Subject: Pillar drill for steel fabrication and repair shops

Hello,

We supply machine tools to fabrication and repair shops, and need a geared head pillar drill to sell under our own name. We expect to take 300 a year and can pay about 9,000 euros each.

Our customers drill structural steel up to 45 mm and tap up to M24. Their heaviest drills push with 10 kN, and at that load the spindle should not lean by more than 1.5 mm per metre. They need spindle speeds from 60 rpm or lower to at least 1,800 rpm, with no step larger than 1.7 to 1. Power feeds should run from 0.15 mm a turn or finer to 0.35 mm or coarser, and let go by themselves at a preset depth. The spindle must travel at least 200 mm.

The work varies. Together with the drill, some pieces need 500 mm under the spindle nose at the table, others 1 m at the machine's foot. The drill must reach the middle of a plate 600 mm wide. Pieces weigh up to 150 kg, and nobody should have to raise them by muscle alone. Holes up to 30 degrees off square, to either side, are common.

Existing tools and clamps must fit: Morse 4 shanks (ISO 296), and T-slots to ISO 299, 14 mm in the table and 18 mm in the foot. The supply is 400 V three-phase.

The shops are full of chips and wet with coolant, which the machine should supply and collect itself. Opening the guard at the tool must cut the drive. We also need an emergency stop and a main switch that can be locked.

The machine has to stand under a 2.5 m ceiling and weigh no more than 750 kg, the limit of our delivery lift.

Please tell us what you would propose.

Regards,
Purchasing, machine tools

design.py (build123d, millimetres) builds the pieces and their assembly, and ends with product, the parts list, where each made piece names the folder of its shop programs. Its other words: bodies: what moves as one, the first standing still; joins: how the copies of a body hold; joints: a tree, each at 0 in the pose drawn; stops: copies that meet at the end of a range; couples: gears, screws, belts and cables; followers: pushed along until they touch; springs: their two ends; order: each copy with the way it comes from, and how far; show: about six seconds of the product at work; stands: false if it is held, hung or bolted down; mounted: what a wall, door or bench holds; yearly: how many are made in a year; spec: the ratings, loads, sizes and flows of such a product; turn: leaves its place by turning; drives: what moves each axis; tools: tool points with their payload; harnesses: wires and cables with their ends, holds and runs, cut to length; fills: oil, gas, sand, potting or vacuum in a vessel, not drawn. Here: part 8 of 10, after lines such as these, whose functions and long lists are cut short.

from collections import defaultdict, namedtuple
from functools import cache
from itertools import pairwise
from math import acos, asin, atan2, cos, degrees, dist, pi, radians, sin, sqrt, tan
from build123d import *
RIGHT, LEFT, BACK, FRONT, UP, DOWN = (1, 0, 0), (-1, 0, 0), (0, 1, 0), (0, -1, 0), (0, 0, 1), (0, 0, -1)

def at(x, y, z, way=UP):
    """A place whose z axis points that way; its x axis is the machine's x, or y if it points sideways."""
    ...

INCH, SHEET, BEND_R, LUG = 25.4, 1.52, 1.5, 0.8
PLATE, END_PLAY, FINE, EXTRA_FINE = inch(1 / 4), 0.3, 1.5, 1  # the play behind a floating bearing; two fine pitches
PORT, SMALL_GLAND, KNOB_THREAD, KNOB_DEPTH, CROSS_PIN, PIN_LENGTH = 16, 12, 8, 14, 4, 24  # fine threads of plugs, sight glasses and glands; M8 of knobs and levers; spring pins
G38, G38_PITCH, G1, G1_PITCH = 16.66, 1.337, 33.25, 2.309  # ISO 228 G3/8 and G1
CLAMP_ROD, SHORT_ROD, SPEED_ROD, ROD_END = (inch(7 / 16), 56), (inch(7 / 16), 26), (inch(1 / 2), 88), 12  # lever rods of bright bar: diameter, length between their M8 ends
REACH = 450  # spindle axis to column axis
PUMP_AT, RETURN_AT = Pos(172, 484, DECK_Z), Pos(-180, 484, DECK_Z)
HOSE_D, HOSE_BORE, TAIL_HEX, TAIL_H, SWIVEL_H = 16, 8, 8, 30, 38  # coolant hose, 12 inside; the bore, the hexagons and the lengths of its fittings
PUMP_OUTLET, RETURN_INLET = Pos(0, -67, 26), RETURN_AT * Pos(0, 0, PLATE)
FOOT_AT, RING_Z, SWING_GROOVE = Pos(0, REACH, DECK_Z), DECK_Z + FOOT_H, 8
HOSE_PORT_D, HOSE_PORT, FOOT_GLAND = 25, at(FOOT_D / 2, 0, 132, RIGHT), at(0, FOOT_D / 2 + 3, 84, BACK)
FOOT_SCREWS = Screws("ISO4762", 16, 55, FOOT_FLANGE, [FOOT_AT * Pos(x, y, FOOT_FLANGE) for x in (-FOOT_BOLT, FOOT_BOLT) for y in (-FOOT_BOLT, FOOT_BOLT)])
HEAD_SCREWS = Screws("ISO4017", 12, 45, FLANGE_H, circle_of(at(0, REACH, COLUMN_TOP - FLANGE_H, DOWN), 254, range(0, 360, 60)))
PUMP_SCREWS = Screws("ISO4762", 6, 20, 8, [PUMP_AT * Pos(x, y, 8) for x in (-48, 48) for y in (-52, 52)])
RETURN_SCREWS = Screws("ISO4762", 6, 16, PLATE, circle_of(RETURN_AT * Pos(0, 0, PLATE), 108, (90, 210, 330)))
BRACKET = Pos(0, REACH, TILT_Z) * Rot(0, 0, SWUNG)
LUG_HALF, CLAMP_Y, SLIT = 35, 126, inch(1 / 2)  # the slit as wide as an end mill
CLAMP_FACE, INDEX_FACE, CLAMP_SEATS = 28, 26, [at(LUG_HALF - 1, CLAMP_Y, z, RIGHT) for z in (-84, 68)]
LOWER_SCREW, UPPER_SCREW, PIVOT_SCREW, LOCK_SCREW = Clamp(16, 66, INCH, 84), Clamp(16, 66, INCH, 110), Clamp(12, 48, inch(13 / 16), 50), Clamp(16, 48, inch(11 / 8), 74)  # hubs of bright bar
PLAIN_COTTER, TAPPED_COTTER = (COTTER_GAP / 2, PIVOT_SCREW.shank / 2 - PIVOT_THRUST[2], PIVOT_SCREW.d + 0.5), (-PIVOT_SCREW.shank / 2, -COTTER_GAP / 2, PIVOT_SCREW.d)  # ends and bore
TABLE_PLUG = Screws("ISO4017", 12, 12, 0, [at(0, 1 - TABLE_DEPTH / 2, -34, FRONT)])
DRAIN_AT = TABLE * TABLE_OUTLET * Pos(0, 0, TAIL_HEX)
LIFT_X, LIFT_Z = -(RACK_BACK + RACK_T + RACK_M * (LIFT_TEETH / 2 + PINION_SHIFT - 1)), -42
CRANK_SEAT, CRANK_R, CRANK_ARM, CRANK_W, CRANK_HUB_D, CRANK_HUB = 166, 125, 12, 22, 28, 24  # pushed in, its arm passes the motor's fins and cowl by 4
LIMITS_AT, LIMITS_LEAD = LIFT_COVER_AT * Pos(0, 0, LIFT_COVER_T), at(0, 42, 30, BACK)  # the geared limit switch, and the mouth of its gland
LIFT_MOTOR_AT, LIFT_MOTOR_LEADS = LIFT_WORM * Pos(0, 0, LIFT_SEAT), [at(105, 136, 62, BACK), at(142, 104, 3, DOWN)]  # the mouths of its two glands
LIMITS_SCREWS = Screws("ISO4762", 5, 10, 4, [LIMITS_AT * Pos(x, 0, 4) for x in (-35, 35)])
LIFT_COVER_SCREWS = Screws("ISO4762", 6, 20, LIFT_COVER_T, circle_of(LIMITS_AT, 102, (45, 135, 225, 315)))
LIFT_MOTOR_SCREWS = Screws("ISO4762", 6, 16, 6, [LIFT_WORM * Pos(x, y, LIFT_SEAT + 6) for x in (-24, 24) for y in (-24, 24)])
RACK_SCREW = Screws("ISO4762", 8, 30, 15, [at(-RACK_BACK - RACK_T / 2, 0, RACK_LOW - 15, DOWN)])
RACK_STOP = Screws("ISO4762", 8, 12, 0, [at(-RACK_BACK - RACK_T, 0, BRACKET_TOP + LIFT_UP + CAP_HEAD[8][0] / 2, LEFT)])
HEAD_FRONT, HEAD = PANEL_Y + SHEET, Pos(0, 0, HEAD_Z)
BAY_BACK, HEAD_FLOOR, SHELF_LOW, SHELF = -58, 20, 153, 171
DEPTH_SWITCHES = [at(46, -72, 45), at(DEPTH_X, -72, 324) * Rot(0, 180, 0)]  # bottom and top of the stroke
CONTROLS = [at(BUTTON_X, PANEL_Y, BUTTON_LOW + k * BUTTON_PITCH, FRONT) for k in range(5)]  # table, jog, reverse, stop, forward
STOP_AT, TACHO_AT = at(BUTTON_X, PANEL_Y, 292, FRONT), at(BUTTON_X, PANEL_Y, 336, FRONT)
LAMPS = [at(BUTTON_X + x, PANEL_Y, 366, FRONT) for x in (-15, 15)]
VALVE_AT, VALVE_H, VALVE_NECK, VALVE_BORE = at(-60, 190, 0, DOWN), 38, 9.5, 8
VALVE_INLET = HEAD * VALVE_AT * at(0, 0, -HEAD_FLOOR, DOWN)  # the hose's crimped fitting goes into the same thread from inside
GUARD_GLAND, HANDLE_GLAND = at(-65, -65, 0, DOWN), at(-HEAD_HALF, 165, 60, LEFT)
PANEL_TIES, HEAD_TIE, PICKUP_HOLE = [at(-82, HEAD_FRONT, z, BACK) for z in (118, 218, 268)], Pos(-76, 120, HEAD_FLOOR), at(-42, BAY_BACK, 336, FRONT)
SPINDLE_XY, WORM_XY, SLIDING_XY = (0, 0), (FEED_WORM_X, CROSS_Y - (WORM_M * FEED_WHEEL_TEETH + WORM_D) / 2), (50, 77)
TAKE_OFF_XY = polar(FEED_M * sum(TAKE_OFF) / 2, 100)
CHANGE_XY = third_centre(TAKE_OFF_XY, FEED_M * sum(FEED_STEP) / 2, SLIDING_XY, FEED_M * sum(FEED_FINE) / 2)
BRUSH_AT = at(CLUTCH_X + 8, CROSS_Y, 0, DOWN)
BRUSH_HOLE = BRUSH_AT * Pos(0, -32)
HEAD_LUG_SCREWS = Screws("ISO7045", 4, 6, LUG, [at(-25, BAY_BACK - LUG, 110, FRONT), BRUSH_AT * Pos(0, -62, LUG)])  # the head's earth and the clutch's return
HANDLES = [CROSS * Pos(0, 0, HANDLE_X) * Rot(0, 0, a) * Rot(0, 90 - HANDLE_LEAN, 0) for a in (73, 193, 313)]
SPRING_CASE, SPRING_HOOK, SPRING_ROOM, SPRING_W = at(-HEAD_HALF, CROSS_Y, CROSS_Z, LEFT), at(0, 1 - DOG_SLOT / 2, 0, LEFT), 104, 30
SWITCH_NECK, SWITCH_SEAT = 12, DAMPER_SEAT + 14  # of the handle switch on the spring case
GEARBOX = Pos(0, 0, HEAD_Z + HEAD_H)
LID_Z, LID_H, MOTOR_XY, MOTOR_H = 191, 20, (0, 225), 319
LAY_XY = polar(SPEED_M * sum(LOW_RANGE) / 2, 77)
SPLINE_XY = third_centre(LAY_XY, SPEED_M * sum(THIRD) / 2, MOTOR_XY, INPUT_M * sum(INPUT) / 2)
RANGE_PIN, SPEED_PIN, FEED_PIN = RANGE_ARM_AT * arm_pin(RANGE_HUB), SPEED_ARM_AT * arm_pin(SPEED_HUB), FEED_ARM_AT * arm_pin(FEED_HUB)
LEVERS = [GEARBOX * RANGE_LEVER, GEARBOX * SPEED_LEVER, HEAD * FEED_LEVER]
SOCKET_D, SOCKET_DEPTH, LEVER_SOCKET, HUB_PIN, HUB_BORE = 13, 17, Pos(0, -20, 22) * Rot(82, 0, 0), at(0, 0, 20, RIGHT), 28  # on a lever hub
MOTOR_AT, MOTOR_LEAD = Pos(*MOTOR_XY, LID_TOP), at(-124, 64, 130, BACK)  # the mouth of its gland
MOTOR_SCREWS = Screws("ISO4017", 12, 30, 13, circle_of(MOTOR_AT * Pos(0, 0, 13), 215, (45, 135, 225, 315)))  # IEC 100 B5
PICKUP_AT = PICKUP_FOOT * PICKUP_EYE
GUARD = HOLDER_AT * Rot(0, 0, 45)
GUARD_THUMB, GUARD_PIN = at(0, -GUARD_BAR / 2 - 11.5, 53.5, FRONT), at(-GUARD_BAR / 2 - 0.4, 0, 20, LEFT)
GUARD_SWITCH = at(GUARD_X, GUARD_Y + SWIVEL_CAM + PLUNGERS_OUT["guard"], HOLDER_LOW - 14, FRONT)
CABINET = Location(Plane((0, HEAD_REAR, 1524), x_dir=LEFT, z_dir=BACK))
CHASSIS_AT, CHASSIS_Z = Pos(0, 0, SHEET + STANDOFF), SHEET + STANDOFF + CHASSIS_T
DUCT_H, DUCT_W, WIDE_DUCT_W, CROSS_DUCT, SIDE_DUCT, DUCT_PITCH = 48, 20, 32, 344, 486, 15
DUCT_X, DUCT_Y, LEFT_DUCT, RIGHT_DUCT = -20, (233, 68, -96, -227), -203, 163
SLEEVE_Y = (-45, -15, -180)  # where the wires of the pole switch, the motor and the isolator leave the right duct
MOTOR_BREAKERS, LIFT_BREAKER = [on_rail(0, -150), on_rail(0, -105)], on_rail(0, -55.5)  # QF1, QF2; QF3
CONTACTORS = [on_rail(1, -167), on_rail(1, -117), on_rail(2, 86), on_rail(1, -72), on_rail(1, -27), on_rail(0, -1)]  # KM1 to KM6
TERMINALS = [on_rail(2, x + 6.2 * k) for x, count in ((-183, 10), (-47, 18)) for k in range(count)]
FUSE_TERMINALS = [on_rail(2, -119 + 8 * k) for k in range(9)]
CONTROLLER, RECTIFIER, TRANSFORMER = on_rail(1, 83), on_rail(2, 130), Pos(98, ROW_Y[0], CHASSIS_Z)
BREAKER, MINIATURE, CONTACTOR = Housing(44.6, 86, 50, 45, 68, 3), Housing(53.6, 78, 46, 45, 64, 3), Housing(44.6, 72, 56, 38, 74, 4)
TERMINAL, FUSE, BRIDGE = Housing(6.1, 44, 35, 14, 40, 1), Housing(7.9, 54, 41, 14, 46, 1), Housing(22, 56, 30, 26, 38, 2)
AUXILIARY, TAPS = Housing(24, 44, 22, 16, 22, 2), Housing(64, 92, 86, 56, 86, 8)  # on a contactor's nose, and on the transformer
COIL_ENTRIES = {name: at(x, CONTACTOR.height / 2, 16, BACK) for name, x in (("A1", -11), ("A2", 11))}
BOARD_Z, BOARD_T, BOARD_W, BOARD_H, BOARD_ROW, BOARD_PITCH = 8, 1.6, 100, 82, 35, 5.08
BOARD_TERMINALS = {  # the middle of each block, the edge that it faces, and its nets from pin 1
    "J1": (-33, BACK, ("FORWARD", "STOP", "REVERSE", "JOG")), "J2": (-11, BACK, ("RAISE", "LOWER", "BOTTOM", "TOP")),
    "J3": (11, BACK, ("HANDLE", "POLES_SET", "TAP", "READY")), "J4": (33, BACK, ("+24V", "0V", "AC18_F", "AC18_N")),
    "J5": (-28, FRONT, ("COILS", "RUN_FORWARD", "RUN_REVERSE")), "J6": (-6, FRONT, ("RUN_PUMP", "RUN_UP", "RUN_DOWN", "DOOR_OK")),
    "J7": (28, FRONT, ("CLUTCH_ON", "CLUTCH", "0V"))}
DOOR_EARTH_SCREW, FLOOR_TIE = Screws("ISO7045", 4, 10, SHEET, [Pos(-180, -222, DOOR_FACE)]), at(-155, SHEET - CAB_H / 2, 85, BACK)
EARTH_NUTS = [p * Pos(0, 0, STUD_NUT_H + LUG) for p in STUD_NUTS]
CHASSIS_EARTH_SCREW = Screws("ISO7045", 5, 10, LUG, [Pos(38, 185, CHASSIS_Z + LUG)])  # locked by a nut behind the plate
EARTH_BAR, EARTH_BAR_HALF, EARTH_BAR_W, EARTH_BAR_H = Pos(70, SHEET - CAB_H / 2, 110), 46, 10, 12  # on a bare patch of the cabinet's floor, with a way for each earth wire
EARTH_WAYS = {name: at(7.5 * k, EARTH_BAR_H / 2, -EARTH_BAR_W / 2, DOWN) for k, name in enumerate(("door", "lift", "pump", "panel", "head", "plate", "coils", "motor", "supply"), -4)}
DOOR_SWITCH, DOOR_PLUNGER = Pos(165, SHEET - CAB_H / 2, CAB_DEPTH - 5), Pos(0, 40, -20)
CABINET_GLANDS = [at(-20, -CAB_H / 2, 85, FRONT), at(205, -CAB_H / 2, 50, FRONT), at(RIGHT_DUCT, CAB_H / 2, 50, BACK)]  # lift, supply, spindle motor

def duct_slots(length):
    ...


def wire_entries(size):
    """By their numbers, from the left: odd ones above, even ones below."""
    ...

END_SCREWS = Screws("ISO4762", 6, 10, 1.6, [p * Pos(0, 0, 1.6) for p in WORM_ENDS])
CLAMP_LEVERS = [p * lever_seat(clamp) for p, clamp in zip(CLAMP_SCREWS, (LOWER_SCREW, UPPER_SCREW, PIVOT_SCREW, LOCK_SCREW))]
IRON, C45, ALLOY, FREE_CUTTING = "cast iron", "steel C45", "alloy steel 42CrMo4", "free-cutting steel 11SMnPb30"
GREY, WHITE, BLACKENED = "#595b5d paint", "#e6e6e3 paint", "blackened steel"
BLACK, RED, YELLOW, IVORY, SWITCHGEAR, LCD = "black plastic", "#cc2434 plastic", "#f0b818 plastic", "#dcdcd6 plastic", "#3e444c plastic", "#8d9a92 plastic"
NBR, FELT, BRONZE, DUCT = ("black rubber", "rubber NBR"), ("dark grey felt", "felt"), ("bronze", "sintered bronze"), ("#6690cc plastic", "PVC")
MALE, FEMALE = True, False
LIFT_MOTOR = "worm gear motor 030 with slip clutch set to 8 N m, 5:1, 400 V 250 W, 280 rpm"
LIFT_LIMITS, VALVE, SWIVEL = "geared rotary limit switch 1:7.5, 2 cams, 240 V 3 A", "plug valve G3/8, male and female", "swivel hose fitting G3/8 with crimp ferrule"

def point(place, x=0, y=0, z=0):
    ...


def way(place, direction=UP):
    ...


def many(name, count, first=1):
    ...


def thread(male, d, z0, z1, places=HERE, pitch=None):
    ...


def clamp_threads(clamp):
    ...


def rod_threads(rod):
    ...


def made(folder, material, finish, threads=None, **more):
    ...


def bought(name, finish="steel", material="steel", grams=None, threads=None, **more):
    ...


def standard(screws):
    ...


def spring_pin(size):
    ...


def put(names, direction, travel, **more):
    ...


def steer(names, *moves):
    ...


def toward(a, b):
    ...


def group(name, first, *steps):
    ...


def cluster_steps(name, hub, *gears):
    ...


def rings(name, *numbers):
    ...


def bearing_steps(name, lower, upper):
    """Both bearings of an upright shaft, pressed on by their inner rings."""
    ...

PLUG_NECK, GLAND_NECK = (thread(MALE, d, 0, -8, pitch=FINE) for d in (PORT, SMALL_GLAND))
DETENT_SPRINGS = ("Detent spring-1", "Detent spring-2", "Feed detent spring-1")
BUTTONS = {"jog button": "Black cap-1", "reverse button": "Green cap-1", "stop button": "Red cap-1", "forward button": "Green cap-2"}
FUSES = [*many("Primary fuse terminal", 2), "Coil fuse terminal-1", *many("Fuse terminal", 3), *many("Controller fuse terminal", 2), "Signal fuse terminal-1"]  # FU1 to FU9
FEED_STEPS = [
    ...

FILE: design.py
    group("feed gears", "Change shaft-1",
          put("Coarse feed gear-1", DOWN, 110), put("Medium feed gear-1", UP, 110), put("Step gear-1", UP, 80),
          put(many("Feed gear pin", 3, 2), RIGHT, 80), *bearing_steps("Feed bearing", 2, 5),
          put("@take off shaft", toward(CHANGE_XY, TAKE_OFF_XY), 80), put("@feed spline shaft", toward(CHANGE_XY, SLIDING_XY), 80)),
    put("@feed gears", UP, 260), put(["Grease nipple-1", "Long grease nipple-1"], LEFT, 90),
    group("selector", "Selector plate-1",
          put("Feed shift shaft-1", RIGHT, 60), put("Feed shift arm-1", LEFT, 30), put("Arm pin-3", UP, 70), put("Feed shoe-1", LEFT, 30),
          put(["Hatch-1", "Feed chart-1"], RIGHT, 20), put([*many("Hatch screw", 4), *many("Chart rivet", 4)], RIGHT, 20)),
    put("@selector", RIGHT, 70), put([*many("Selector plate dowel", 2), *many("Selector plate screw", 4), "Chart plate-1"], RIGHT, 40),
]
PANEL_STEPS = [
    put(["Hose root-1", "Jointed hose-1", "Coolant nozzle-1"], DOWN, 20),
    put(["Readout bar-1"], FRONT, 30), put(many("Readout bar screw", 2), FRONT, 30),
    group("panel", "Front panel-1",
          put("Stop collar-1", FRONT, 20), put(["Stop bezel-1", "Stop button-1"], FRONT, 40), put(["Lift selector bezel-1", "Lift selector-1"], FRONT, 40),
          put([*many("Pilot lamp", 2), "Panel earth screw-1"], FRONT, 40),
          *[put([f"Button bezel-{k}", cap], FRONT, 40) for k, cap in enumerate(BUTTONS.values(), 1)],
          put(["Tachometer-1", "Tachometer window-1"], FRONT, 40), put([*many("Contact block", 6), *many("Lamp nut", 2), *many("Tie mount", 3), "Stud nut-1"], BACK, 40),
          put("Earth nut-1", BACK, 40)),
    put("@panel", FRONT, 60), put([*many("Panel screw", 8), "Depth pointer-1", "Ejector knob-1"], FRONT, 20), put(many("Pointer screw", 2), FRONT, 20),
    put(["Readout-1", "Readout window-1"], FRONT, 40), put(many("Readout screw", 2), RIGHT, 20),
]
CASE_STEPS = [
    group("gear case", "Gear case-1",
          group("oil pump", ["Oil pump-1", "Oil pump shaft-1"], put(["Pump O-ring-1", "Intake O-ring-1", "Outlet O-ring-1"], UP, 30)),
          put("@oil pump", DOWN, 50), put(many("Oil pump screw", 2), DOWN, 50), put(["Plug-2", "Sight glass-3"], LEFT, 30), put(["Oil strainer-1", "Pipe union-1"], UP, 60),
          put("Pickup bracket-1", DOWN, 20), put(many("Pickup screw", 2), DOWN, 30),
          put("Speed pickup-1", way(PICKUP_AT), 40), put("Pickup nut-1", way(PICKUP_AT), 20), put("Pickup nut-2", way(PICKUP_AT, DOWN), 30),
          put(many("Shift seal", 2), FRONT, 20), put(["Speed plate-1", *many("Detent disc", 2)], FRONT, 20),
          put([*many("Speed plate screw", 4), *many("Disc screw", 4)], FRONT, 20), put("Badge-1", RIGHT, 20)),
    put(many("Gear case dowel", 2), UP, 30), put("@gear case", UP, 380), put(many("Sealing ring", 4), UP, 250), put(many("Gear case screw", 4), UP, 250),
]
GEARBOX_STEPS = [
    group("drive sleeve", "Drive sleeve-1", put("Sleeve seal-1", DOWN, 110), put(rings("Sleeve bearing", 1), DOWN, 100)), put("@drive sleeve", UP, 350),
    group("spline shaft", "Speed spline shaft-1",
          cluster_steps("Speed", "First", "Third", "Second"), put("@Speed cluster", UP, 170),
          put("Input key-1", RIGHT, 60), put("Input gear-1", UP, 60), put("Input washer-1", UP, 30), *bearing_steps("Spline bearing", 1, 2)),
    group("speed gears", "Lay shaft-1",
          put("Lay key-1", RIGHT, 30), put("Second gear-1", DOWN, 140), put("Third gear-1", DOWN, 130), put("First gear-1", DOWN, 80), put("Support washer-3", DOWN, 30),
          put(rings("Lay bearing", 1), DOWN, 30), put("@spline shaft", toward(LAY_XY, SPLINE_XY), 80)),
    put("@speed gears", UP, 320),
    group("range arm", "Range shift arm-1", put("Shift shoe-1", BACK, 20)),
    group("range cluster", "Bull gear-1", put("@range arm", FRONT, 70)), put("@range cluster", UP, 250),
    put(rings("Lay bearing", 2), UP, 30),  # after the bull gear has passed: warmed to 110 C, it slips on by hand
    group("speed arm", "Speed shift arm-1", put("Shift shoe-2", FRONT, 20)), steer("@speed arm", (BACK, 30), (UP, 140)),
    put(many("Shift shim", 2), UP, 120), put(["Range shift shaft-1", "Speed shift shaft-1"], FRONT, 370),
    steer("Arm pin-1", (way(RANGE_PIN), 25), (LEFT, 10), (UP, 120)), put("Arm pin-2", UP, 220),
    group("oil pipe", "Oil pipe-1", put("Union nut-1", DOWN, 30), put("Pipe olive-1", DOWN, 30)), put("@oil pipe", UP, 220),
    *[step for k, (p, lever) in enumerate(zip(LEVERS, ("Speed lever-1", "Speed lever-2", "Short lever-2")), 1) for step in (
        group(f"lever {k}", f"Lever hub-{k}", put(DETENT_SPRINGS[k - 1], way(p, DOWN), 35), put(f"Detent ball-{k}", way(p, DOWN), 20),
              put(lever, way(p * LEVER_SOCKET), 40), put(f"Lever knob-{k + 4}", way(p * LEVER_SOCKET), 20)),
        put(f"@lever {k}", way(p), 35), put(f"Hub pin-{k}", way(p, LEFT), 40))],
    put(many("Lid dowel", 2), UP, 50), put("Gear lid-1", UP, 130), put([*many("Lid screw", 8), *many("Lid plug", 2), "Breather-1"], UP, 50),
    put(rings("Top bearing", 1), UP, 130), put("Sleeve circlip-1", UP, 110), put("Ejector spring-1", UP, 30), put("Ejector rod-1", UP, 680),
    put("Spindle cap-1", UP, 120), put([*many("Spindle cap screw", 3), "Oil nipple-3"], UP, 130),
    group("motor", ["Motor-1", "Motor shaft-1"], put("Motor key-1", RIGHT, 120), put("Motor pinion-1", DOWN, 70), put("Pinion washer-1", DOWN, 20), put("Pinion screw-1", DOWN, 30)),
    put("@motor", UP, 130), *[steer(f"Motor screw-{k}", (UP, 35), (toward(MOTOR_XY, tuple(p.position)), 200)) for k, p in enumerate(MOTOR_SCREWS.places, 1)],
]
GUARD_STEPS = [
    put("Guard holder-1", LEFT, 70), put(many("Holder screw", 2), LEFT, 70),
    group("swivel", "Guard swivel-1", put("Friction ring-1", DOWN, 70)), put("@swivel", UP, 90), put("Swivel pin-1", way(GUARD * GUARD_PIN), 30),
    steer(["Limit switch-3", "Switch plunger-3"], (BACK, 5), (DOWN, 40)), put(many("Guard switch screw", 2), DOWN, 50),
    group("guard", "Guard bar-1", put("Outer shield-1", way(GUARD, RIGHT), 20), put(many("Shield screw", 3), way(GUARD, RIGHT), 30),
          group("inner shield", "Inner shield-1", put("Shield nut-1", RIGHT, 20), put("Shield nut-2", LEFT, 20)), put("@inner shield", DOWN, 180),
          put("Shield knob-1", LEFT, 20), put("Shield knob-2", RIGHT, 20)),
    put("@guard", DOWN, 290), put("Guard bar cap-1", UP, 20), put("Thumb screw-2", way(GUARD * GUARD_THUMB), 20),
]
HANDLE_STEPS = [
    put("Support washer-1", RIGHT, 60), put(rings("Hub bearing", 1), RIGHT, 60), put("Support washer-2", RIGHT, 60),
    steer("Hub key-1", (BACK, 5), (RIGHT, 40)), put("Feed hub-1", RIGHT, 50), put("Hub nut-1", RIGHT, 60), put("Cone spring-1", RIGHT, 70),
    group("cone rod", "Cone rod-1", put("Switch cone-1", RIGHT, 20)), put("@cone rod", RIGHT, 370),
    *[step for k, p in enumerate(HANDLES, 1) for step in (
        group(f"push rod {k}", f"Push rod tip-{k}", put(f"Push rod-{k}", way(p), 20)), put(f"@push rod {k}", way(p), 60),
        put(f"Feed handle-{k}", way(p), 220), put(f"Handle grip-{k}", way(p), 90), put(f"Handle button-{k}", way(p), 30))],
    put("Hub cover-1", RIGHT, 50), put(many("Hub screw", 3), RIGHT, 50),
    group("spring case", "Spring case-1", put(["Return damper-1", "Damper rotor-1"], RIGHT, 60), put(many("Damper screw", 2), RIGHT, 60)),
    put("Return spring-1", LEFT, 60), put("@spring case", LEFT, 60), put(many("Spring case screw", 3), LEFT, 80), put(["Handle switch-1", "Handle switch plunger-1"], LEFT, 30),
    put("Quill lock screw-1", LEFT, 70), put("Clamp lever-3", way(CLAMP_LEVERS[3]), 20), put("Lever knob-4", way(CLAMP_LEVERS[3]), 20),
]
CABINET_STEPS = [
    group("cabinet", "Cabinet-1", put("Cabinet roof-1", UP, 30), put("Cabinet floor-1", DOWN, 30), put(many("Hinge bracket", 2), LEFT, 30), put(many("Standoff", 4), BACK, 150)),
    put("@cabinet", BACK, 60), put(many("Cabinet screw", 4), BACK, 170),
    group("chassis", "Mounting plate-1",
          put(["Short rail-1", *many("Long rail", 2), *many("Cross duct", 3), "Wide duct-1", *many("Side duct", 2)], BACK, 20),
          put(["Transformer-1", *many("Transformer terminals", 2)], BACK, 60),
          put([*many("Rail screw", 6), *many("Duct screw", 12), *many("Transformer screw", 4), "Plate earth screw-1"], BACK, 100), put("Plate earth nut-1", FRONT, 20),
          put(["Motor breaker-1", "Pump breaker-1", "Lift breaker-1", *many("Contactor", 6), "Rectifier-1", "Controller base-1"], BACK, 100),
          put(["End clamp-1", *many("Terminal", 28), *FUSES][::2], BACK, 100), put(["End clamp-1", *many("Terminal", 28), *FUSES][1::2], BACK, 100),
          put([*many("Auxiliary block", 2), "Controller board-1"], BACK, 100), put(many("Board screw", 4), BACK, 100), put("Controller cover-1", BACK, 100)),
    put("@chassis", BACK, 170), put(many("Plate screw", 4), BACK, 170),
    steer("Earth bar-1", (UP, 18), (BACK, 60)), put(many("Earth bar screw", 2), DOWN, 20),
    steer(["Door switch-1", "Door switch plunger-1"], (UP, 18), (BACK, 60)), put([*many("Door switch screw", 2), "Conduit gland-1", "Cabinet gland-1"], DOWN, 20),
    steer([*many("Gland nut", 2), "Tie mount-5"], (UP, 18), (BACK, 110)),
    put("Cabinet gland-2", UP, 20), steer("Gland nut-3", (DOWN, 15), (BACK, 110)),
    *[put([f"Selector bezel-{k}", f"Selector-{k}"], LEFT, 30) for k in (1, 2)], put(["Isolator-1", "Isolator handle-1"], LEFT, 30),
    steer(["Isolator block-1", "Pole switch-1", "Contact block-7"], (RIGHT, 18), (BACK, 80)),
    put(many("Cross duct lid", 3), BACK, 100), put(many("Side duct lid", 2), BACK, 100),
    steer("Wide duct lid-1", (BACK, 12), (RIGHT, 14), (BACK, 90)), steer("Side duct lid-3", (BACK, 12), (UP, 40), (BACK, 90)), put("Side duct lid-4", BACK, 100),
    group("door", "Cabinet door-1",
          put(many("Hinge leaf", 2), FRONT, 30), put(["Door seal-1", "Hinge seal-1", "Drawing pouch-1"], FRONT, 30), put(["Lock barrel-1", "Lock knob-1", "Door earth screw-1"], BACK, 40),
          put(["Lock nut-1", "Stud nut-2"], FRONT, 40), put("Earth nut-2", FRONT, 40), put("Lock tongue-1", FRONT, 20), put("Tongue screw-1", FRONT, 20)),
    steer("@door", (UP, 17), (RIGHT, 10), (BACK, 60)),
]

DRAIN_LOOP = [(30, -5, 405), (10, -30, 290), (-55, -55, 195), (-160, -5, 160), (-235, 150, 215), (-235, 330, 255), (-195, 450, 222)]
RISER = [(158, 432, 232), (112, REACH, 250), (74, REACH, 250), (5, 440, 330), (15, 430, 700), (10, 430, 1230), (0, 385, 1350), (5, 284, 1415), (-40, 220, 1438)]
LIMIT_CORES = [("UP_FREE", "red", 0.3, "X4:2"), ("COIL4", "white", 0.3, "X5:2"), ("DOWN_FREE", "violet", 0.3, "X6:2"), ("COIL5", "pink", 0.3, "X10:2")]
PHASES = (("U", "brown"), ("V", "black"), ("W", "grey"))


def hose(name, start, run, end):
    return {"name": name, "ends": {"in": start, "out": end}, "runs": [["in", *[list(p) if isinstance(p, tuple) else p for p in run], "out"]],
            "cables": [{"kind": "grey PVC hose", "d": HOSE_D, "from": "in", "to": "out"}]}


def wire_end(on, by, place, **more):
    return {"on": on, "by": by, "at": point(place), "out": way(place), "row": way(place, RIGHT), **more}


def gland_hold(by, place):
    return {"by": by, "at": point(place, z=10), "along": way(place)}


def in_cabinet(*points):
    return [spot(CABINET, *p) for p in points]


def spot(place, x=0, y=0, z=0):
    return tuple(round(v, 2) + 0 for v in (place * Pos(x, y, z)).position)


def ring_end(on, screw, side, d=4, **more):
    """A ring terminal under the head of a screw, or under a nut."""
    return {"on": on, "by": f"ring M{d}", "at": point(screw, z=-LUG), "out": way(screw, side), "row": way(screw), **more}


def loom(ends, ways, holds=None, covers=None):
    """The breakouts and runs of wires that are dressed along ways: lists of points, which branch where they share one.
    Ends and holds stand in a way by name; a number is the length of a stretch that hangs free."""
    holds, links = dict(holds or {}), defaultdict(list)
    for a, b in dict.fromkeys(pair for line in ways for pair in pairwise(line)):
        links[a].append(b)
        links[b].append(a)
    names = {p: p if isinstance(p, str) else f"fork {k}" for k, p in enumerate(links) if isinstance(p, str) or len(links[p]) > 2}
    holds |= {name: {"at": list(p), "along": list((Vector([q for q in links[p] if isinstance(q, tuple)][-1]) - Vector(p)).normalized())} for p, name in names.items() if p != name}
    runs = []
    for start, step in ((p, q) for p in names for q in links[p]):
        path = [start, step]
        while path[-1] not in names:
            path.append(next(p for p in links[path[-1]] if p != path[-2]))
        if names[start] < names[path[-1]]:
            cover = {"cover": covers[p] for p in path if p in (covers or {})}
            free = sum(p for p in path if isinstance(p, int))
            runs.append({"via": [names[start], free, *[list(p) for p in path[1:-1] if p != free], names[path[-1]]], "dressed": not free, **cover})
    return {"ends": ends, "holds": holds, "runs": runs}


def duct_opening(x):
    return min((DUCT_X + u for u in duct_slots(CROSS_DUCT)), key=lambda u: abs(u - x))


def into_duct(entry, lane):
    """The way from a wire entry through the nearest slot into the duct that it faces, in the cabinet's coordinates."""
    (x, y, z), side = spot(entry), way(entry)[1]
    duct = min((v for v in DUCT_Y if (v - y) * side > 0), key=lambda v: abs(v - y))
    gap = duct - side * (WIDE_DUCT_W if duct == DUCT_Y[-1] else DUCT_W) / 2 - y
    opening = duct_opening(x)
    return [(x, y + side * 5.5 + 0.2 * gap, z), (opening + (x - opening) / 5, y + gap - side * 2, lane + max(-6, min(6, z - lane))), (opening, duct, lane)]


def cabinet_end(name, lane):
    """A terminal by its mark, such as KM1:3 or J2, and the way from it into a duct."""
    mark, _, number = name.partition(":")
    if mark in BOARD_TERMINALS:
        x, side, _ = BOARD_TERMINALS[mark]
        entry = CONTROLLER * at(x, side[1] * BOARD_H / 2, BOARD_Z + 6, side)
        return {"board": "Controller board-1", "ref": mark, "out": way(CABINET * entry)}, into_duct(entry, lane)
    if mark == "PE":
        entry = EARTH_BAR * EARTH_WAYS[number]
        x, y, z = spot(entry)
        opening = duct_opening(x)
        return wire_end("Earth bar-1", "ferrule", CABINET * entry), [(x, y, z - 20), (opening, y, max(lane, CONTROL_LANE)), (opening, DUCT_Y[3], lane)]
    if mark in SIDE_ENDS:
        end, points = SIDE_ENDS[mark]
        return end, [(*p, lane)[:3] for p in points]
    copy, place, size = SWITCHGEAR_MARKS[mark]
    entry = place * (wire_entries(size) | COIL_ENTRIES)[number]
    return wire_end(copy, "ferrule", CABINET * entry), into_duct(entry, lane)


def ducted(names, lane, inlets=(), trunk=None):
    """The ends of those names, and their ways through the ducts; inlets: further points in a duct; trunk: the side duct that joins the cross ducts."""
    found = {name: cabinet_end(name, lane) for name in names}
    stops = {points[-1] for _, points in found.values()} | {(*p, lane) for p in inlets}
    stops |= {(trunk, y, lane) for _, y, _ in stops if trunk and y in DUCT_Y}
    lines = [sorted(p for p in stops if p[0] == x) for x in (LEFT_DUCT, RIGHT_DUCT)] + [sorted(p for p in stops if p[1] == y) for y in DUCT_Y]
    return {name: end for name, (end, _) in found.items()}, [[name, *in_cabinet(*points)] for name, (_, points) in found.items()] + [in_cabinet(*line) for line in lines]


def chain(net, size, amps, *terminals):
    """Wires from each terminal to the next."""
    return [[net, *(t if "." in t else f"{t}.1" for t in pair), size, amps] for pair in pairwise(terminals)]


def phases(net, mm2, amps, *terminals):
    """The same for three phases: "KM1:1,3,5" stands for three terminals."""
    rows = [t if isinstance(t, list) else [t[:-5] + pin for pin in t[-5:].split(",")] for t in terminals]
    return [wire for phase, row in zip("UVW", zip(*rows)) for wire in chain(f"{net}_{phase}", f"{mm2} mm2 black", amps, *row)]


def marks(wires):
    return dict.fromkeys(t.split(".")[0] for wire in wires for t in wire[1:3])


def cabinet_loom(name, wires, lane, trunk, inlets=()):
    return {"name": name, "after": "Isolator block-1", **loom(*ducted(marks(wires), lane, inlets, trunk), covers=dict.fromkeys(("QS1", "SX1", "SX2"), "sleeve")), "wires": wires}

def field_cable(name, kind, d, mm2, cores, far, holds, run, lead, lane, ends=None, ways=(), covers=None, trunk=None):
    """A cable from a unit into the cabinet. Its jacket ends where lead begins, and its cores (net, colour, amps, terminal) go on through the ducts."""
    wires = [wire for k, (net, colour, amps, to) in enumerate(cores, 1) for wire in chain(net, f"{mm2} mm2 {colour}", amps, f"strip.{k}", to)]
    strip, *onward = in_cabinet(*[(*p, lane)[:3] for p in lead])
    ends = {"far": far, "strip": {"by": "strip", "at": list(strip), "along": list((Vector(onward[0]) - Vector(strip)).normalized())}, **(ends or {})}
    inside, ducts = ducted([mark for mark in marks(wires) if mark not in ends], lane, [lead[-1][:2]], trunk)
    return {"name": name, "after": "Isolator block-1", **loom(ends | inside, [["far", *run, "strip", *onward], *ways, *ducts], holds, covers), "wires": wires,
            "cables": [{"kind": kind, "d": d, "from": "far", "to": "strip", "cores": [[net, str(k), str(k), colour, amps] for k, (net, colour, amps, _) in enumerate(cores, 1)]}]}


def three_phase(net, amps, *terminals):
    return [(f"{net}_{phase}", colour, amps, to) for (phase, colour), to in zip(PHASES, terminals)]


def earth(to):
    return ("PE", "green-yellow", 0, to)


def from_port(x):
    return [(x, -218, 4), (x, -218, 12), (x, DUCT_Y[3])]


def in_head(*points):
    return [spot(HEAD, *p) if isinstance(p, tuple) else p for p in points]


def tie(k, mount, bundle):
    return {"tie": f"Tie mount-{k}", "at": point(mount, z=5 + bundle / 2), "along": way(mount, BACK)}


def head_wiring():
    """The front panel, on a loop that lets it come off, with the depth switches, the clutch and the head's earth."""
    x, y, fork = PANEL_TIES[0].position.X, HEAD_FRONT + 9, (-10, 250, 50)
    units = {f"SB{k}": (f"Contact block-{k}", p * at(-15, 0, -22, LEFT), [(x + 3, y + 11, p.position.Z), (x, y, p.position.Z + 8)]) for k, p in enumerate((*CONTROLS, STOP_AT), 1)}
    units |= {f"HL{k}": (f"Pilot lamp-{k}", p * at(0, 0, -28, DOWN), [(p.position.X, -65, p.position.Z), (x, -66, 358)]) for k, p in enumerate(LAMPS, 1)}
    units |= {"P1": ("Tachometer-1", TACHO_AT * at(-12, 0, -24, DOWN), [(-63, -68, 336), (x, -70, 336), (x, y, 330)]),
              "SQ2": ("Limit switch-1", DEPTH_SWITCHES[0] * at(16, 0, -17, RIGHT), [(74, -72, 28), (68, -92, 24), (26, -96, 24), (-16, -96, 24), (-22, -64, 28), (-58, -63, 48)]),
              "SQ3": ("Limit switch-2", DEPTH_SWITCHES[1] * at(16, 6, -8, RIGHT), [(-22, -65, 331), (-34, -62, 310), (-36, -62, 70), (-58, -63, 48)])}
    ends = {name: wire_end(copy, "ferrule", HEAD * entry, pitch=6) for name, (copy, entry, _) in units.items()}
    ends |= {"panel": ring_end("Earth nut-1", EARTH_NUTS[0], FRONT), "head": ring_end("Head lug screw-1", HEAD * HEAD_LUG_SCREWS.places[0], FRONT),
             "brush": ring_end("Clutch brush-1", HEAD * BRUSH_AT * Pos(0, 0, 5 + LUG), FRONT, after="Clutch brush-1", fitted_in_place=True),
             "return": ring_end("Head lug screw-2", HEAD * HEAD_LUG_SCREWS.places[1], BACK, fitted_in_place=True)}
    holds = {f"tie {k}": tie(k, HEAD * p, 7) for k, p in enumerate((*PANEL_TIES, HEAD_TIE), 1)}
    trunk = sorted([(points[-1][2], points[-1]) for _, _, points in units.values() if points[-1][1] == y]
                   + [(p.position.Z, f"tie {k}") for k, p in enumerate(PANEL_TIES, 1)] + [(62, (x, y, 62))])
    hole = spot(BRUSH_HOLE, z=6)
    ways = [*([name, *points] for name, (_, _, points) in units.items()), [*(p for _, p in trunk), (x, y, 350), (x, -66, 358)], ["panel", (-22, y - 6, 66), (x, y, 62)],
            [(x, y, 62), 275, (-84, -62, 46), (-80, 30, 30), "tie 4", (-76, 158, 30), (-25, 170, 36), fork],
            ["head", (-25, -61, 80), (-58, -63, 48), (-67, -60, 50), (-67, 112, 50), (-20, 150, 50), fork],
            ["brush", hole], ["return", hole, spot(BRUSH_HOLE, z=-HEAD_FLOOR - 7), (55, 150, 26), fork, (-10, 300, 50), (0, 480, -17)]]
    inside, ducts = ducted([mark for mark in marks(HEAD_WIRES) if mark not in ends], FIELD_LANE, [(0, DUCT_Y[3])])
    ways = [in_head(*line) for line in ways]
    ways[-1] += in_cabinet((0, -218, 0), (0, -218, FIELD_LANE - 8), (0, DUCT_Y[3], FIELD_LANE))
    ends |= {name: {**end, "after": "Isolator block-1"} for name, end in inside.items()}
    return {"name": "Head wiring", "after": "Ejector plunger-1", **loom(ends, ways + ducts, holds, {"tie 4": "sleeve", ways[-1][-3]: "sleeve"}), "wires": HEAD_WIRES}


POWER_LANE, FIELD_LANE, CONTROL_LANE, FLOOR_LANE = (CHASSIS_Z + z for z in (35, 27, 18, 8))  # power and control wires lie apart in the ducts
SWITCHGEAR_MARKS = {
    "QF1": ("Motor breaker-1", MOTOR_BREAKERS[0], BREAKER), "QF2": ("Pump breaker-1", MOTOR_BREAKERS[1], BREAKER), "QF3": ("Lift breaker-1", LIFT_BREAKER, MINIATURE),
    "TP": ("Transformer terminals-1", TRANSFORMER, TAPS), "TS": ("Transformer terminals-2", TRANSFORMER, TAPS), "V1": ("Rectifier-1", RECTIFIER, BRIDGE),
    **{f"KA{k}": (f"Auxiliary block-{k}", p * Pos(0, 0, CONTACTOR.depth), AUXILIARY) for k, p in enumerate(CONTACTORS[:2], 1)},
    **{f"{mark}{k}": (copy, p, size)
       for mark, names, places, size in (("KM", many("Contactor", 6), CONTACTORS, CONTACTOR), ("X", many("Terminal", 28), TERMINALS, TERMINAL), ("FU", FUSES, FUSE_TERMINALS, FUSE))
       for k, (copy, p) in enumerate(zip(names, places), 1)}}
SIDE_ENDS = {
    "QS1": (wire_end("Isolator block-1", "ferrule", CABINET * at(210, -158, 96, BACK), pitch=10), [(210, -130, 96), (205, -130, 55), (190, SLEEVE_Y[2]), (RIGHT_DUCT, SLEEVE_Y[2])]),
    "SX1": (wire_end("Pole switch-1", "ferrule", CABINET * at(210, -66, 107, BACK), pitch=7), [(210, -42, 107), (195, -35, 80), (185, SLEEVE_Y[0]), (RIGHT_DUCT, SLEEVE_Y[0])]),
    "SX1A": (wire_end("Pole switch-1", "ferrule", CABINET * at(197, -96, 100, FRONT), pitch=6), [(197, -116, 100), (194, -114, 60), (186, DUCT_Y[2]), (RIGHT_DUCT, DUCT_Y[2])]),
    "SX2": (wire_end("Contact block-7", "ferrule", CABINET * at(215, 21, 100, BACK), pitch=6), [(215, 45, 100), (190, DUCT_Y[1]), (RIGHT_DUCT, DUCT_Y[1])]),
    "SQ1": (wire_end("Door switch-1", "ferrule", CABINET * DOOR_SWITCH * at(14, 40, -29, DOWN), pitch=6), [(182, -225, 75), (185, DUCT_Y[3]), (RIGHT_DUCT, DUCT_Y[3])]),
    "PLATE": (ring_end("Plate earth screw-1", CABINET * CHASSIS_EARTH_SCREW.places[0], BACK, 5), [(38, 208, 19), (40, 216), (40, DUCT_Y[0])]),
    "POLES": (wire_end("Pole switch-1", "ferrule", CABINET * at(210, -66, 93, BACK), pitch=7), [(210, -35, 93), (200, -12, 72), (185, SLEEVE_Y[1]), (RIGHT_DUCT, SLEEVE_Y[1])]),
}
AC, DC, SIGNAL, EARTH = "0.75 mm2 red", "0.75 mm2 blue", "0.5 mm2 blue", "1.5 mm2 green-yellow"
POWER_WIRES = [
    *phases("LINE", 2.5, 9, "QS1.1,2,3", "QF1:1,3,5"), *phases("LINE", 1.5, 2, "QF1:1,3,5", "QF2:1,3,5", "QF3:1,3,5"),
    *phases("QF1", 1.5, 6.5, "QF1:2,4,6", "KM1:1,3,5", "KM2:5,3,1"), *phases("SPINDLE", 1.5, 6.5, "KM1:2,4,6", "KM2:2,4,6", "SX1.1,2,3"),
    *phases("QF2", 0.75, 0.6, "QF2:2,4,6", "KM3:1,3,5"), *phases("PUMP", 0.75, 0.6, "KM3:2,4,6", ["X1:1", "X2:1", "X3:1"]),
    *phases("QF3", 1, 0.9, "QF3:2,4,6", "KM4:1,3,5", "KM5:5,3,1"), *phases("LIFT", 1, 0.9, "KM5:2,4,6", "KM4:2,4,6", ["X7:1", "X8:1", "X9:1"]),
    *chain("LINE_U", "1.5 mm2 black", 0.4, "QF3:1", "FU1:1"), *chain("PRIMARY_U", "0.75 mm2 black", 0.4, "FU1:2", "TP:3"),
    *chain("LINE_V", "1.5 mm2 black", 0.4, "QF3:3", "FU2:1"), *chain("PRIMARY_V", "0.75 mm2 black", 0.4, "FU2:2", "TP:7"),
    *chain("PE", EARTH, 0, "PLATE", "PE:plate"),
]
CONTROL_WIRES = [
    # 24 V for the coils, earthed on their common side: the stop button, the door switch and the guard switch hold KM6, which feeds the clutch and all other coils but one:
    # that for lowering the table is fed ahead of the guard switch, so that a table which has tripped the guard can leave it
    *chain("AC24", AC, 2, "TS:2", "FU3:1"), *chain("AC24_F", AC, 2, "X20:1", "FU3:2", "KM6:5"), *chain("STOP_OK", AC, 0.6, "X21:1", "SQ1.1"),
    *chain("DOOR_OK", AC, 0.6, "SQ1.2", "X27:1", "J6.4"), *chain("GUARD_OK", AC, 0.3, "X28:1", "KM6:A1"), *chain("COILS", AC, 1, "KM6:6", "J5.1"),
    *chain("AC24_N", AC, 2, "TS:4", "KM6:A2", "KM1:A2", "KM2:A2", "KM4:A2", "KM5:A2", "KM3:A2"), *chain("AC24_N>PE", "0.75 mm2 green-yellow", 0, "TS:4", "PE:coils"),
    # each reversing contactor is locked out by the other's break contact; the pump's has the coolant switch in its way, and the lift's have their limits
    *[wire for k, (net, output, before, after) in enumerate((("FORWARD", "J5.2", "KA2:4", "KA2:3"), ("REVERSE", "J5.3", "KA1:4", "KA1:3"), ("PUMP", "J6.1", "SX2.1", "SX2.2"),
                                                             ("UP", "J6.2", "KM5:8", "X5:1"), ("DOWN", "J6.3", "KM4:8", "X10:1")), 1)
      for wire in chain(f"RUN_{net}", AC, 0.3, output, before) + chain(f"COIL{k}", AC, 0.3, after, f"KM{k}:A1")],
    *chain("UP_FREE", AC, 0.3, "KM5:7", "X4:1"), *chain("DOWN_FREE", AC, 0.3, "KM4:7", "X6:1"),
    # 27 V, rectified for the clutch
    *chain("AC27_A", AC, 1.5, "TS:6", "FU4:1"), *chain("AC27_F", AC, 1.5, "FU4:2", "V1:2"), *chain("AC27_B", AC, 1.5, "TS:8", "FU5:1"), *chain("AC27_N", AC, 1.5, "FU5:2", "V1:4"),
    *chain("DC24", DC, 1.3, "V1:1", "FU6:1"), *chain("DC24_F", DC, 1.3, "FU6:2", "KM6:1"), *chain("CLUTCH_ON", DC, 1.3, "KM6:2", "J7.1"), *chain("CLUTCH", DC, 1.3, "J7.2", "X19:1"),
    *chain("0V", DC, 1.3, "J7.3", "V1:3", "X24:1", "X12:1", "J4.2"),
    # 18 V for the controller, which feeds the switches; the pole switch's early-break contact SX1A drops the spindle, which then needs a new start
    *chain("AC18_A", AC, 0.4, "TS:12", "FU7:1"), *chain("AC18_F", AC, 0.4, "FU7:2", "J4.3"), *chain("AC18_B", AC, 0.4, "TS:16", "FU8:1"), *chain("AC18_N", AC, 0.4, "FU8:2", "J4.4"),
    *chain("+24V", SIGNAL, 0.1, "J4.1", "FU9:1"), *chain("+24V_F", SIGNAL, 0.1, "FU9:2", "X11:1", "X25:1", "SX1A.1", "SX2.3", "KM6:3"),
    *[wire for ref, sources in (("J1", ("X13:1", "X14:1", "X15:1", "X16:1")), ("J2", ("X17:1", "X18:1", "X22:1", "X23:1")), ("J3", ("X26:1", "SX1A.2", "SX2.4", "KM6:4")))
      for pin, (net, source) in enumerate(zip(BOARD_TERMINALS[ref][2], sources), 1) for wire in chain(net, SIGNAL, 0.01, source, f"{ref}.{pin}")],
]
HEAD_WIRES = [
    *chain("+24V_F", SIGNAL, 0.1, "SQ3.1", "SQ2.1", "X11:2", "SB1.1", "SB2.1", "SB3.1", "SB4.1", "SB5.1", "P1.1", "HL1.1"), *chain("0V", SIGNAL, 0.1, "X12:2", "P1.2", "HL1.2", "HL2.2"),
    *[wire for net, terminal, to in (("FORWARD", 13, "SB5.2"), ("STOP", 14, "SB4.2"), ("REVERSE", 15, "SB3.2"), ("JOG", 16, "SB2.2"), ("RAISE", 17, "SB1.2"), ("LOWER", 18, "SB1.3"),
                                     ("CLUTCH", 19, "HL2.1"), ("BOTTOM", 22, "SQ2.2"), ("TOP", 23, "SQ3.2")) for wire in chain(net, SIGNAL, 0.02, f"X{terminal}:2", to)],
    *chain("AC24_F", AC, 0.6, "X20:2", "SB6.1"), *chain("STOP_OK", AC, 0.6, "X21:2", "SB6.2"),
    *chain("CLUTCH", DC, 1.3, "X19:2", "brush"), *chain("0V", DC, 1.3, "X24:2", "return"), *chain("PE", EARTH, 0, "head", "PE:head"), *chain("PE", EARTH, 0, "panel", "PE:panel"),
]
HARNESSES = [
    hose("Coolant hose", wire_end("Hose tail-1", "fitting", PUMP_AT * PUMP_OUTLET * Pos(0, 0, TAIL_H)), [1640, *RISER],
         wire_end("Hose tail-3", "fitting", VALVE_INLET * Pos(0, 0, TAIL_H), after="Hose tail-3")),
    hose("Drain hose", wire_end("Swivel tail-1", "fitting", DRAIN_AT * Pos(0, 0, SWIVEL_H)), [1130, *DRAIN_LOOP], wire_end("Hose tail-2", "fitting", RETURN_INLET * Pos(0, 0, TAIL_H))),
    field_cable("Supply cable", "4x2.5 cable", 12, 2.5, [*three_phase("MAINS", 9, "isolator.1", "isolator.2", "isolator.3"), earth("earth")],
                {"by": "open", "at": point(CABINET, 205, -370, 150), "out": list(FRONT)}, {"gland": gland_hold("Cabinet gland-1", CABINET * CABINET_GLANDS[1])},
                [158, *in_cabinet((205, -345, 76)), "gland", 26], [(205, -250, 50), (205, -238, 50)], FIELD_LANE,
                {"isolator": wire_end("Isolator block-1", "ferrule", CABINET * at(210, -198, 96, FRONT), pitch=10),
                 "earth": cabinet_end("PE:supply", FIELD_LANE)[0]},
                [["isolator", *in_cabinet((210, -226, 96), (205, -228, 62), (205, -238, 50))],
                 ["earth", *in_cabinet((100, -258, 82), (165, -252, 80), (183, -232, 76), (195, -223, 66), (203, -227, 56), (205, -238, 50))]]),
    field_cable("Motor cable", "7x1.5 cable", 12, 1.5, [*three_phase("SLOW", 6, "POLES.1", "POLES.2", "POLES.3"), *three_phase("FAST", 6.5, "POLES.4", "POLES.5", "POLES.6"), earth("PE:motor")],
                wire_end("Motor-1", "lead", GEARBOX * MOTOR_AT * MOTOR_LEAD), {"gland": gland_hold("Cabinet gland-2", CABINET * CABINET_GLANDS[2])},
                [468, (-132, 420, 2048), (-155, 565, 1940), "gland", 46], [(RIGHT_DUCT, 230, 50), (RIGHT_DUCT, 200)], POWER_LANE, covers={"POLES": "sleeve"}, trunk=RIGHT_DUCT),
    field_cable("Lift cable", "8x0.75 flex cable", 8.7, 0.75, [*three_phase("LIFT", 0.9, "X7:2", "X8:2", "X9:2"), earth("PE:lift"), *LIMIT_CORES],
                wire_end("Lift motor-1", "lead", BRACKET * LIFT_MOTOR_AT * LIFT_MOTOR_LEADS[0]), {"gland": gland_hold("Conduit gland-1", CABINET * CABINET_GLANDS[0])},
                [1370, (-310, 600, 410), (-365, 610, 340), (-345, 650, 300), (-290, 700, 375), (-190, 730, 480),
                 (-85, 730, 600), (5, 700, 720), (45, 675, 840), (25, 635, 1145), "gland", 22],
                [(-20, -254, 85), (-20, -238, 85), (-55, -250, 80), (-95, -256, 50), (-110, -254), (-110, DUCT_Y[3])], FIELD_LANE, covers={"far": "conduit 10"}),
    {"name": "Limit cable", "ends": {"limits": wire_end("Lift limits-1", "lead", BRACKET * LIMITS_AT * LIMITS_LEAD),
                                     "box": wire_end("Lift motor-1", "lead", BRACKET * LIFT_MOTOR_AT * LIFT_MOTOR_LEADS[1])},
     "runs": [["limits", 140, point(BRACKET, LIFT_X, 168, -118), point(BRACKET, -145, 205, -102), "box"]],
     "cables": [{"kind": "4x0.75 cable", "d": 6.4, "from": "limits", "to": "box",
                 "cores": [[net, str(k), str(k), colour, amps] for k, (net, colour, amps, _) in enumerate(LIMIT_CORES, 1)]}]},
    field_cable("Pump cable", "4x0.75 cable", 6.4, 0.75, [*three_phase("PUMP", 0.6, "X1:2", "X2:2", "X3:2"), earth("PE:pump")],
                wire_end("Coolant pump-1", "lead", PUMP_AT * at(-28, 64, 84, LEFT)), {"gland": gland_hold("Foot gland-1", FOOT_AT * FOOT_GLAND)},
                [220, (105, 570, 202), (65, 615, 202), (20, 615, 202), "gland", 1280, (-5, 495, 215), (-30, 470, 320), (-30, 470, 1225), (-8, 488, 1292), (18, 535, 1306)],
                from_port(-18), FLOOR_LANE),
    field_cable("Guard cable", "2x0.5 cable", 4.8, 0.5, [("DOOR_OK", "brown", 0.3, "X27:2"), ("GUARD_OK", "black", 0.3, "X28:2")],
                wire_end("Limit switch-3", "lead", HEAD * GUARD_SWITCH * at(16, -9, -16, RIGHT)), {"gland": gland_hold("Guard gland-1", HEAD * GUARD_GLAND)},
                in_head(67, (-100, -78, -33), (-80, -71, -36), "gland", 700, (-68, -60, 33), (-68, -30, 36), (-66, 125, 37), (-20, 284, 53), (-18, 480, -15)),
                from_port(18), FLOOR_LANE, covers={"far": "conduit 6"}),
    field_cable("Handle cable", "2x0.5 cable", 4.8, 0.5, [("+24V_F", "brown", 0.02, "X25:2"), ("HANDLE", "blue", 0.02, "X26:2")],
                wire_end("Handle switch-1", "lead", HEAD * SPRING_CASE * at(13, 0, SWITCH_SEAT + 18, RIGHT)), {"gland": gland_hold("Handle gland-1", HEAD * HANDLE_GLAND)},
                in_head(150, (-180, 128, 82), (-152, 160, 64), "gland", 500, (-60, 165, 60), (-20, 200, 58), (5, 284, 50), (-11, 480, -15)), from_port(11), FLOOR_LANE + 4),
    {"name": "Pickup cable", "after": "Gear case screw-1",
     "ends": {"pickup": wire_end("Speed pickup-1", "lead", GEARBOX * PICKUP_AT * Pos(0, 0, 4.5)),
              "meter": wire_end("Tachometer-1", "JST XH 3", HEAD * TACHO_AT * at(9, 0, -24, DOWN), fitted_in_place=True)},
     "runs": [["pickup", 150, *map(list, in_head((-76, -10, 350), (-62, -30, 338), (-42, -54, 336))), "meter"]],
     "cables": [{"kind": "3x0.14 sensor cable", "d": 3, "from": "pickup", "to": "meter",
                 "cores": [["SENSOR+", "1", "1", "brown", 0.01], ["SENSOR-", "2", "2", "blue", 0.01], ["PULSE", "3", "3", "black", 0.01]]}]},
    {"name": "Door earth", "ends": {"door": ring_end("Earth nut-2", EARTH_NUTS[1], FRONT), "PE:door": cabinet_end("PE:door", FIELD_LANE)[0]}, "holds": {"tie": tie(5, CABINET * FLOOR_TIE, 3)},
     "runs": [["door", 235, *map(list, in_cabinet((-178, -150, 146), (-166, -128, 116), (-156, -165, 90))), "tie"],
              {"via": ["tie", 0, *map(list, in_cabinet((-155, -256, FIELD_LANE), (-155, DUCT_Y[3], FIELD_LANE), *cabinet_end("PE:door", FIELD_LANE)[1][::-1])), "PE:door"], "dressed": True}],
     "wires": chain("PE", EARTH + " flex", 0, "door", "PE:door")},
    head_wiring(),
    cabinet_loom("Power wiring", POWER_WIRES, POWER_LANE, LEFT_DUCT, [(RIGHT_DUCT, DUCT_Y[2])]),
    cabinet_loom("Control wiring", CONTROL_WIRES, CONTROL_LANE, RIGHT_DUCT),
]

product = {
    "name": "Geared head pillar drill",
    "yearly": 300,
    "pieces": {
        # base, column and coolant
        "Base": made("base", IRON, GREY),
        "Port cap": bought("rubber-coated sealing cap VK 100x10", *NBR, 75),
        "Column foot": made("column_foot", IRON, GREY),
        "Column": made("column", "cast iron GJL-300", "steel"),
        "Foot gland": bought("cable gland M16x1.5", BLACK, "PA6", 8, PLUG_NECK),
        "Foot screw": standard(FOOT_SCREWS),
        "Head screw": standard(HEAD_SCREWS),
        "Hose grommet": bought("push-in rubber bush 20 for a 25 hole", *NBR),
        "Chip basket": bought("slotted basket strainer 84 x 35", "stainless steel", "stainless 304"),
        "Tank cover": made("tank_cover", "mild steel S235", BLACKENED, thread(FEMALE, G38, 0, PLATE, pitch=G38_PITCH)),
        "Tank cover screw": standard(RETURN_SCREWS),
        "Coolant pump": bought("immersion coolant pump 400 V 180 W 6 l/min", "#c4c6c6 paint", "aluminium", 4500, thread(FEMALE, G38, -16, 0, PUMP_OUTLET, G38_PITCH)),
        "Pump screw": standard(PUMP_SCREWS),
        "Hose tail": bought("hose fitting G3/8 with crimp ferrule", "zinc steel", "brass", 45, thread(MALE, G38, 0, -10, pitch=G38_PITCH)),
        "Sight glass": bought("oil sight glass M16x1.5", "aluminium", "aluminium", 12, PLUG_NECK),
        "Coolant valve": bought(VALVE, "chrome", "brass", 120, thread(MALE, G38, 0, -VALVE_NECK, pitch=G38_PITCH) + thread(FEMALE, G38, VALVE_H - 10.5, VALVE_H, pitch=G38_PITCH)),
        "Valve plug": bought(VALVE, "chrome", "brass", 25),
        "Hose root": bought("jointed coolant hose G3/8 with nozzle", "#34348c plastic", "acetal (POM)", 5, thread(MALE, G38, 0, -10, pitch=G38_PITCH)),
        "Jointed hose": bought("jointed coolant hose G3/8 with nozzle", "#34348c plastic", "acetal (POM)", 20),
        "Coolant nozzle": bought("jointed coolant hose G3/8 with nozzle", "#e8702a plastic", "acetal (POM)", 3),
        # bracket, lift and table
        "Rack ring": made("rack_ring", IRON, GREY),
        "Swing stop pin": spring_pin("8x20"),
        "Top stop pin": spring_pin("8x20"),
        "Lift rack": made("lift_rack", ALLOY, BLACKENED),
        "Rack screw": standard(RACK_SCREW),
        "Rack stop": standard(RACK_STOP),
        "Table bracket": made("table_bracket", IRON, GREY, thread(FEMALE, 16, -LUG_HALF - SLIT / 2, -2 * LUG_HALF, CLAMP_SEATS)),
        "Short wiper": bought("felt strip 4 x 4, 120 long", *FELT),
        "Long wiper": bought("felt strip 4 x 4, 410 long", *FELT),
        "Lift pinion": made("lift_pinion", ALLOY, "steel"),
        "Lift wheel": made("lift_wheel", "ductile iron", "cast iron"),
        "Lift wheel key": bought("parallel key DIN 6885 A 6x6x20"),
        "Lift cover": made("lift_cover", IRON, GREY),
        "Lift bush": bought("sintered bronze bush 20x25x25", *BRONZE),
        "Lift cover screw": standard(LIFT_COVER_SCREWS),
        "Lift limits": bought(LIFT_LIMITS, SWITCHGEAR, "PA6", 210),
        "Limits shaft": bought(LIFT_LIMITS),
        "Limits screw": standard(LIMITS_SCREWS),
        "Lift worm": made("lift_worm", C45, "steel"),
        "Lift worm key": bought("parallel key DIN 6885 A 5x5x40"),
        "Worm bearing inner": bought("angular contact ball bearing 7202"),
        "Worm bearing outer": bought("angular contact ball bearing 7202"),
        "Lift motor": bought(LIFT_MOTOR, "#b4b8ba paint", "aluminium", 5950),
        "Lift motor output": bought(LIFT_MOTOR),
        "Lift circlip": bought("circlip DIN 471 14", BLACKENED, "spring steel", flexible=True),
        "Lift motor screw": standard(LIFT_MOTOR_SCREWS),
        "Oil nipple": bought("drive-in ball oiler 6", "brass", "brass"),
        "Crank spring": bought("compression spring 1.4 x 28 x 42"),
        "Lift crank": made("lift_crank", C45, BLACKENED, thread(FEMALE, KNOB_THREAD, CRANK_ARM, CRANK_HUB, Pos(0, CRANK_R))),
        "Crank handle": bought("tapered machine handle M8", BLACK, "bakelite", 40, thread(MALE, 8, 0, -11)),
        "Dog pin": spring_pin("4x24"),
        "End washer": bought("large washer DIN 9021 M6"),
        "End screw": standard(END_SCREWS),
        "Lower clamp screw": made("lower_clamp_screw", C45, "chrome", clamp_threads(LOWER_SCREW)),
        "Upper clamp screw": made("upper_clamp_screw", C45, "chrome", clamp_threads(UPPER_SCREW)),
        "Pivot clamp screw": made("pivot_clamp_screw", C45, BLACKENED, clamp_threads(PIVOT_SCREW)),
        "Quill lock screw": made("quill_lock_screw", C45, BLACKENED, clamp_threads(LOCK_SCREW)),
        "Clamp lever": made("clamp_lever", FREE_CUTTING, BLACKENED, rod_threads(CLAMP_ROD)),
        "Short lever": made("short_lever", FREE_CUTTING, BLACKENED, rod_threads(SHORT_ROD)),
        "Speed lever": made("speed_lever", FREE_CUTTING, "chrome", rod_threads(SPEED_ROD)),
        "Lever knob": bought("tapered lever knob M8", BLACK, "bakelite", 20, thread(FEMALE, KNOB_THREAD, 0, KNOB_DEPTH)),
        "Table support": made("table_support", IRON, GREY),
        "Plain cotter": made("plain_cotter", C45, BLACKENED),
        "Tapped cotter": made("tapped_cotter", C45, BLACKENED, thread(FEMALE, PIVOT_SCREW.d, *TAPPED_COTTER[:2])),
        "Clamp bearing": bought("needle thrust bearing AXK 1226 with two washers"),
        "Tilt stop pin": spring_pin("8x20"),
        "Tilt bolt": bought("T-slot bolt DIN 787 M12x14x50", BLACKENED, threads=thread(MALE, 12, 40, 5)),
        "Tilt washer": {"bought": "ISO7089 M12"},
        "Tilt nut": {"bought": "ISO4032 M12"},
        "Index pin": made("index_pin", C45, "steel", thread(MALE, 8, ROD_END, 2)),
        "Index knob": bought("mushroom knob 24 M8", BLACK, "bakelite", 8, thread(FEMALE, KNOB_THREAD, 0, KNOB_DEPTH)),
        "Index O-ring": bought("O-ring 7x1.5", *NBR),
        "Table": made("table", "ductile iron", "#8b8b8a paint"),
        "Table plug": standard(TABLE_PLUG),
        "Table strainer": bought("slotted basket strainer 34 x 50", "stainless steel", "stainless 304"),
        "Drain bush": bought("reducing bush G1 to G3/8", BLACKENED, threads=thread(MALE, G1, 0, -12, pitch=G1_PITCH) + thread(FEMALE, G38, -12, TAIL_HEX, pitch=G38_PITCH)),
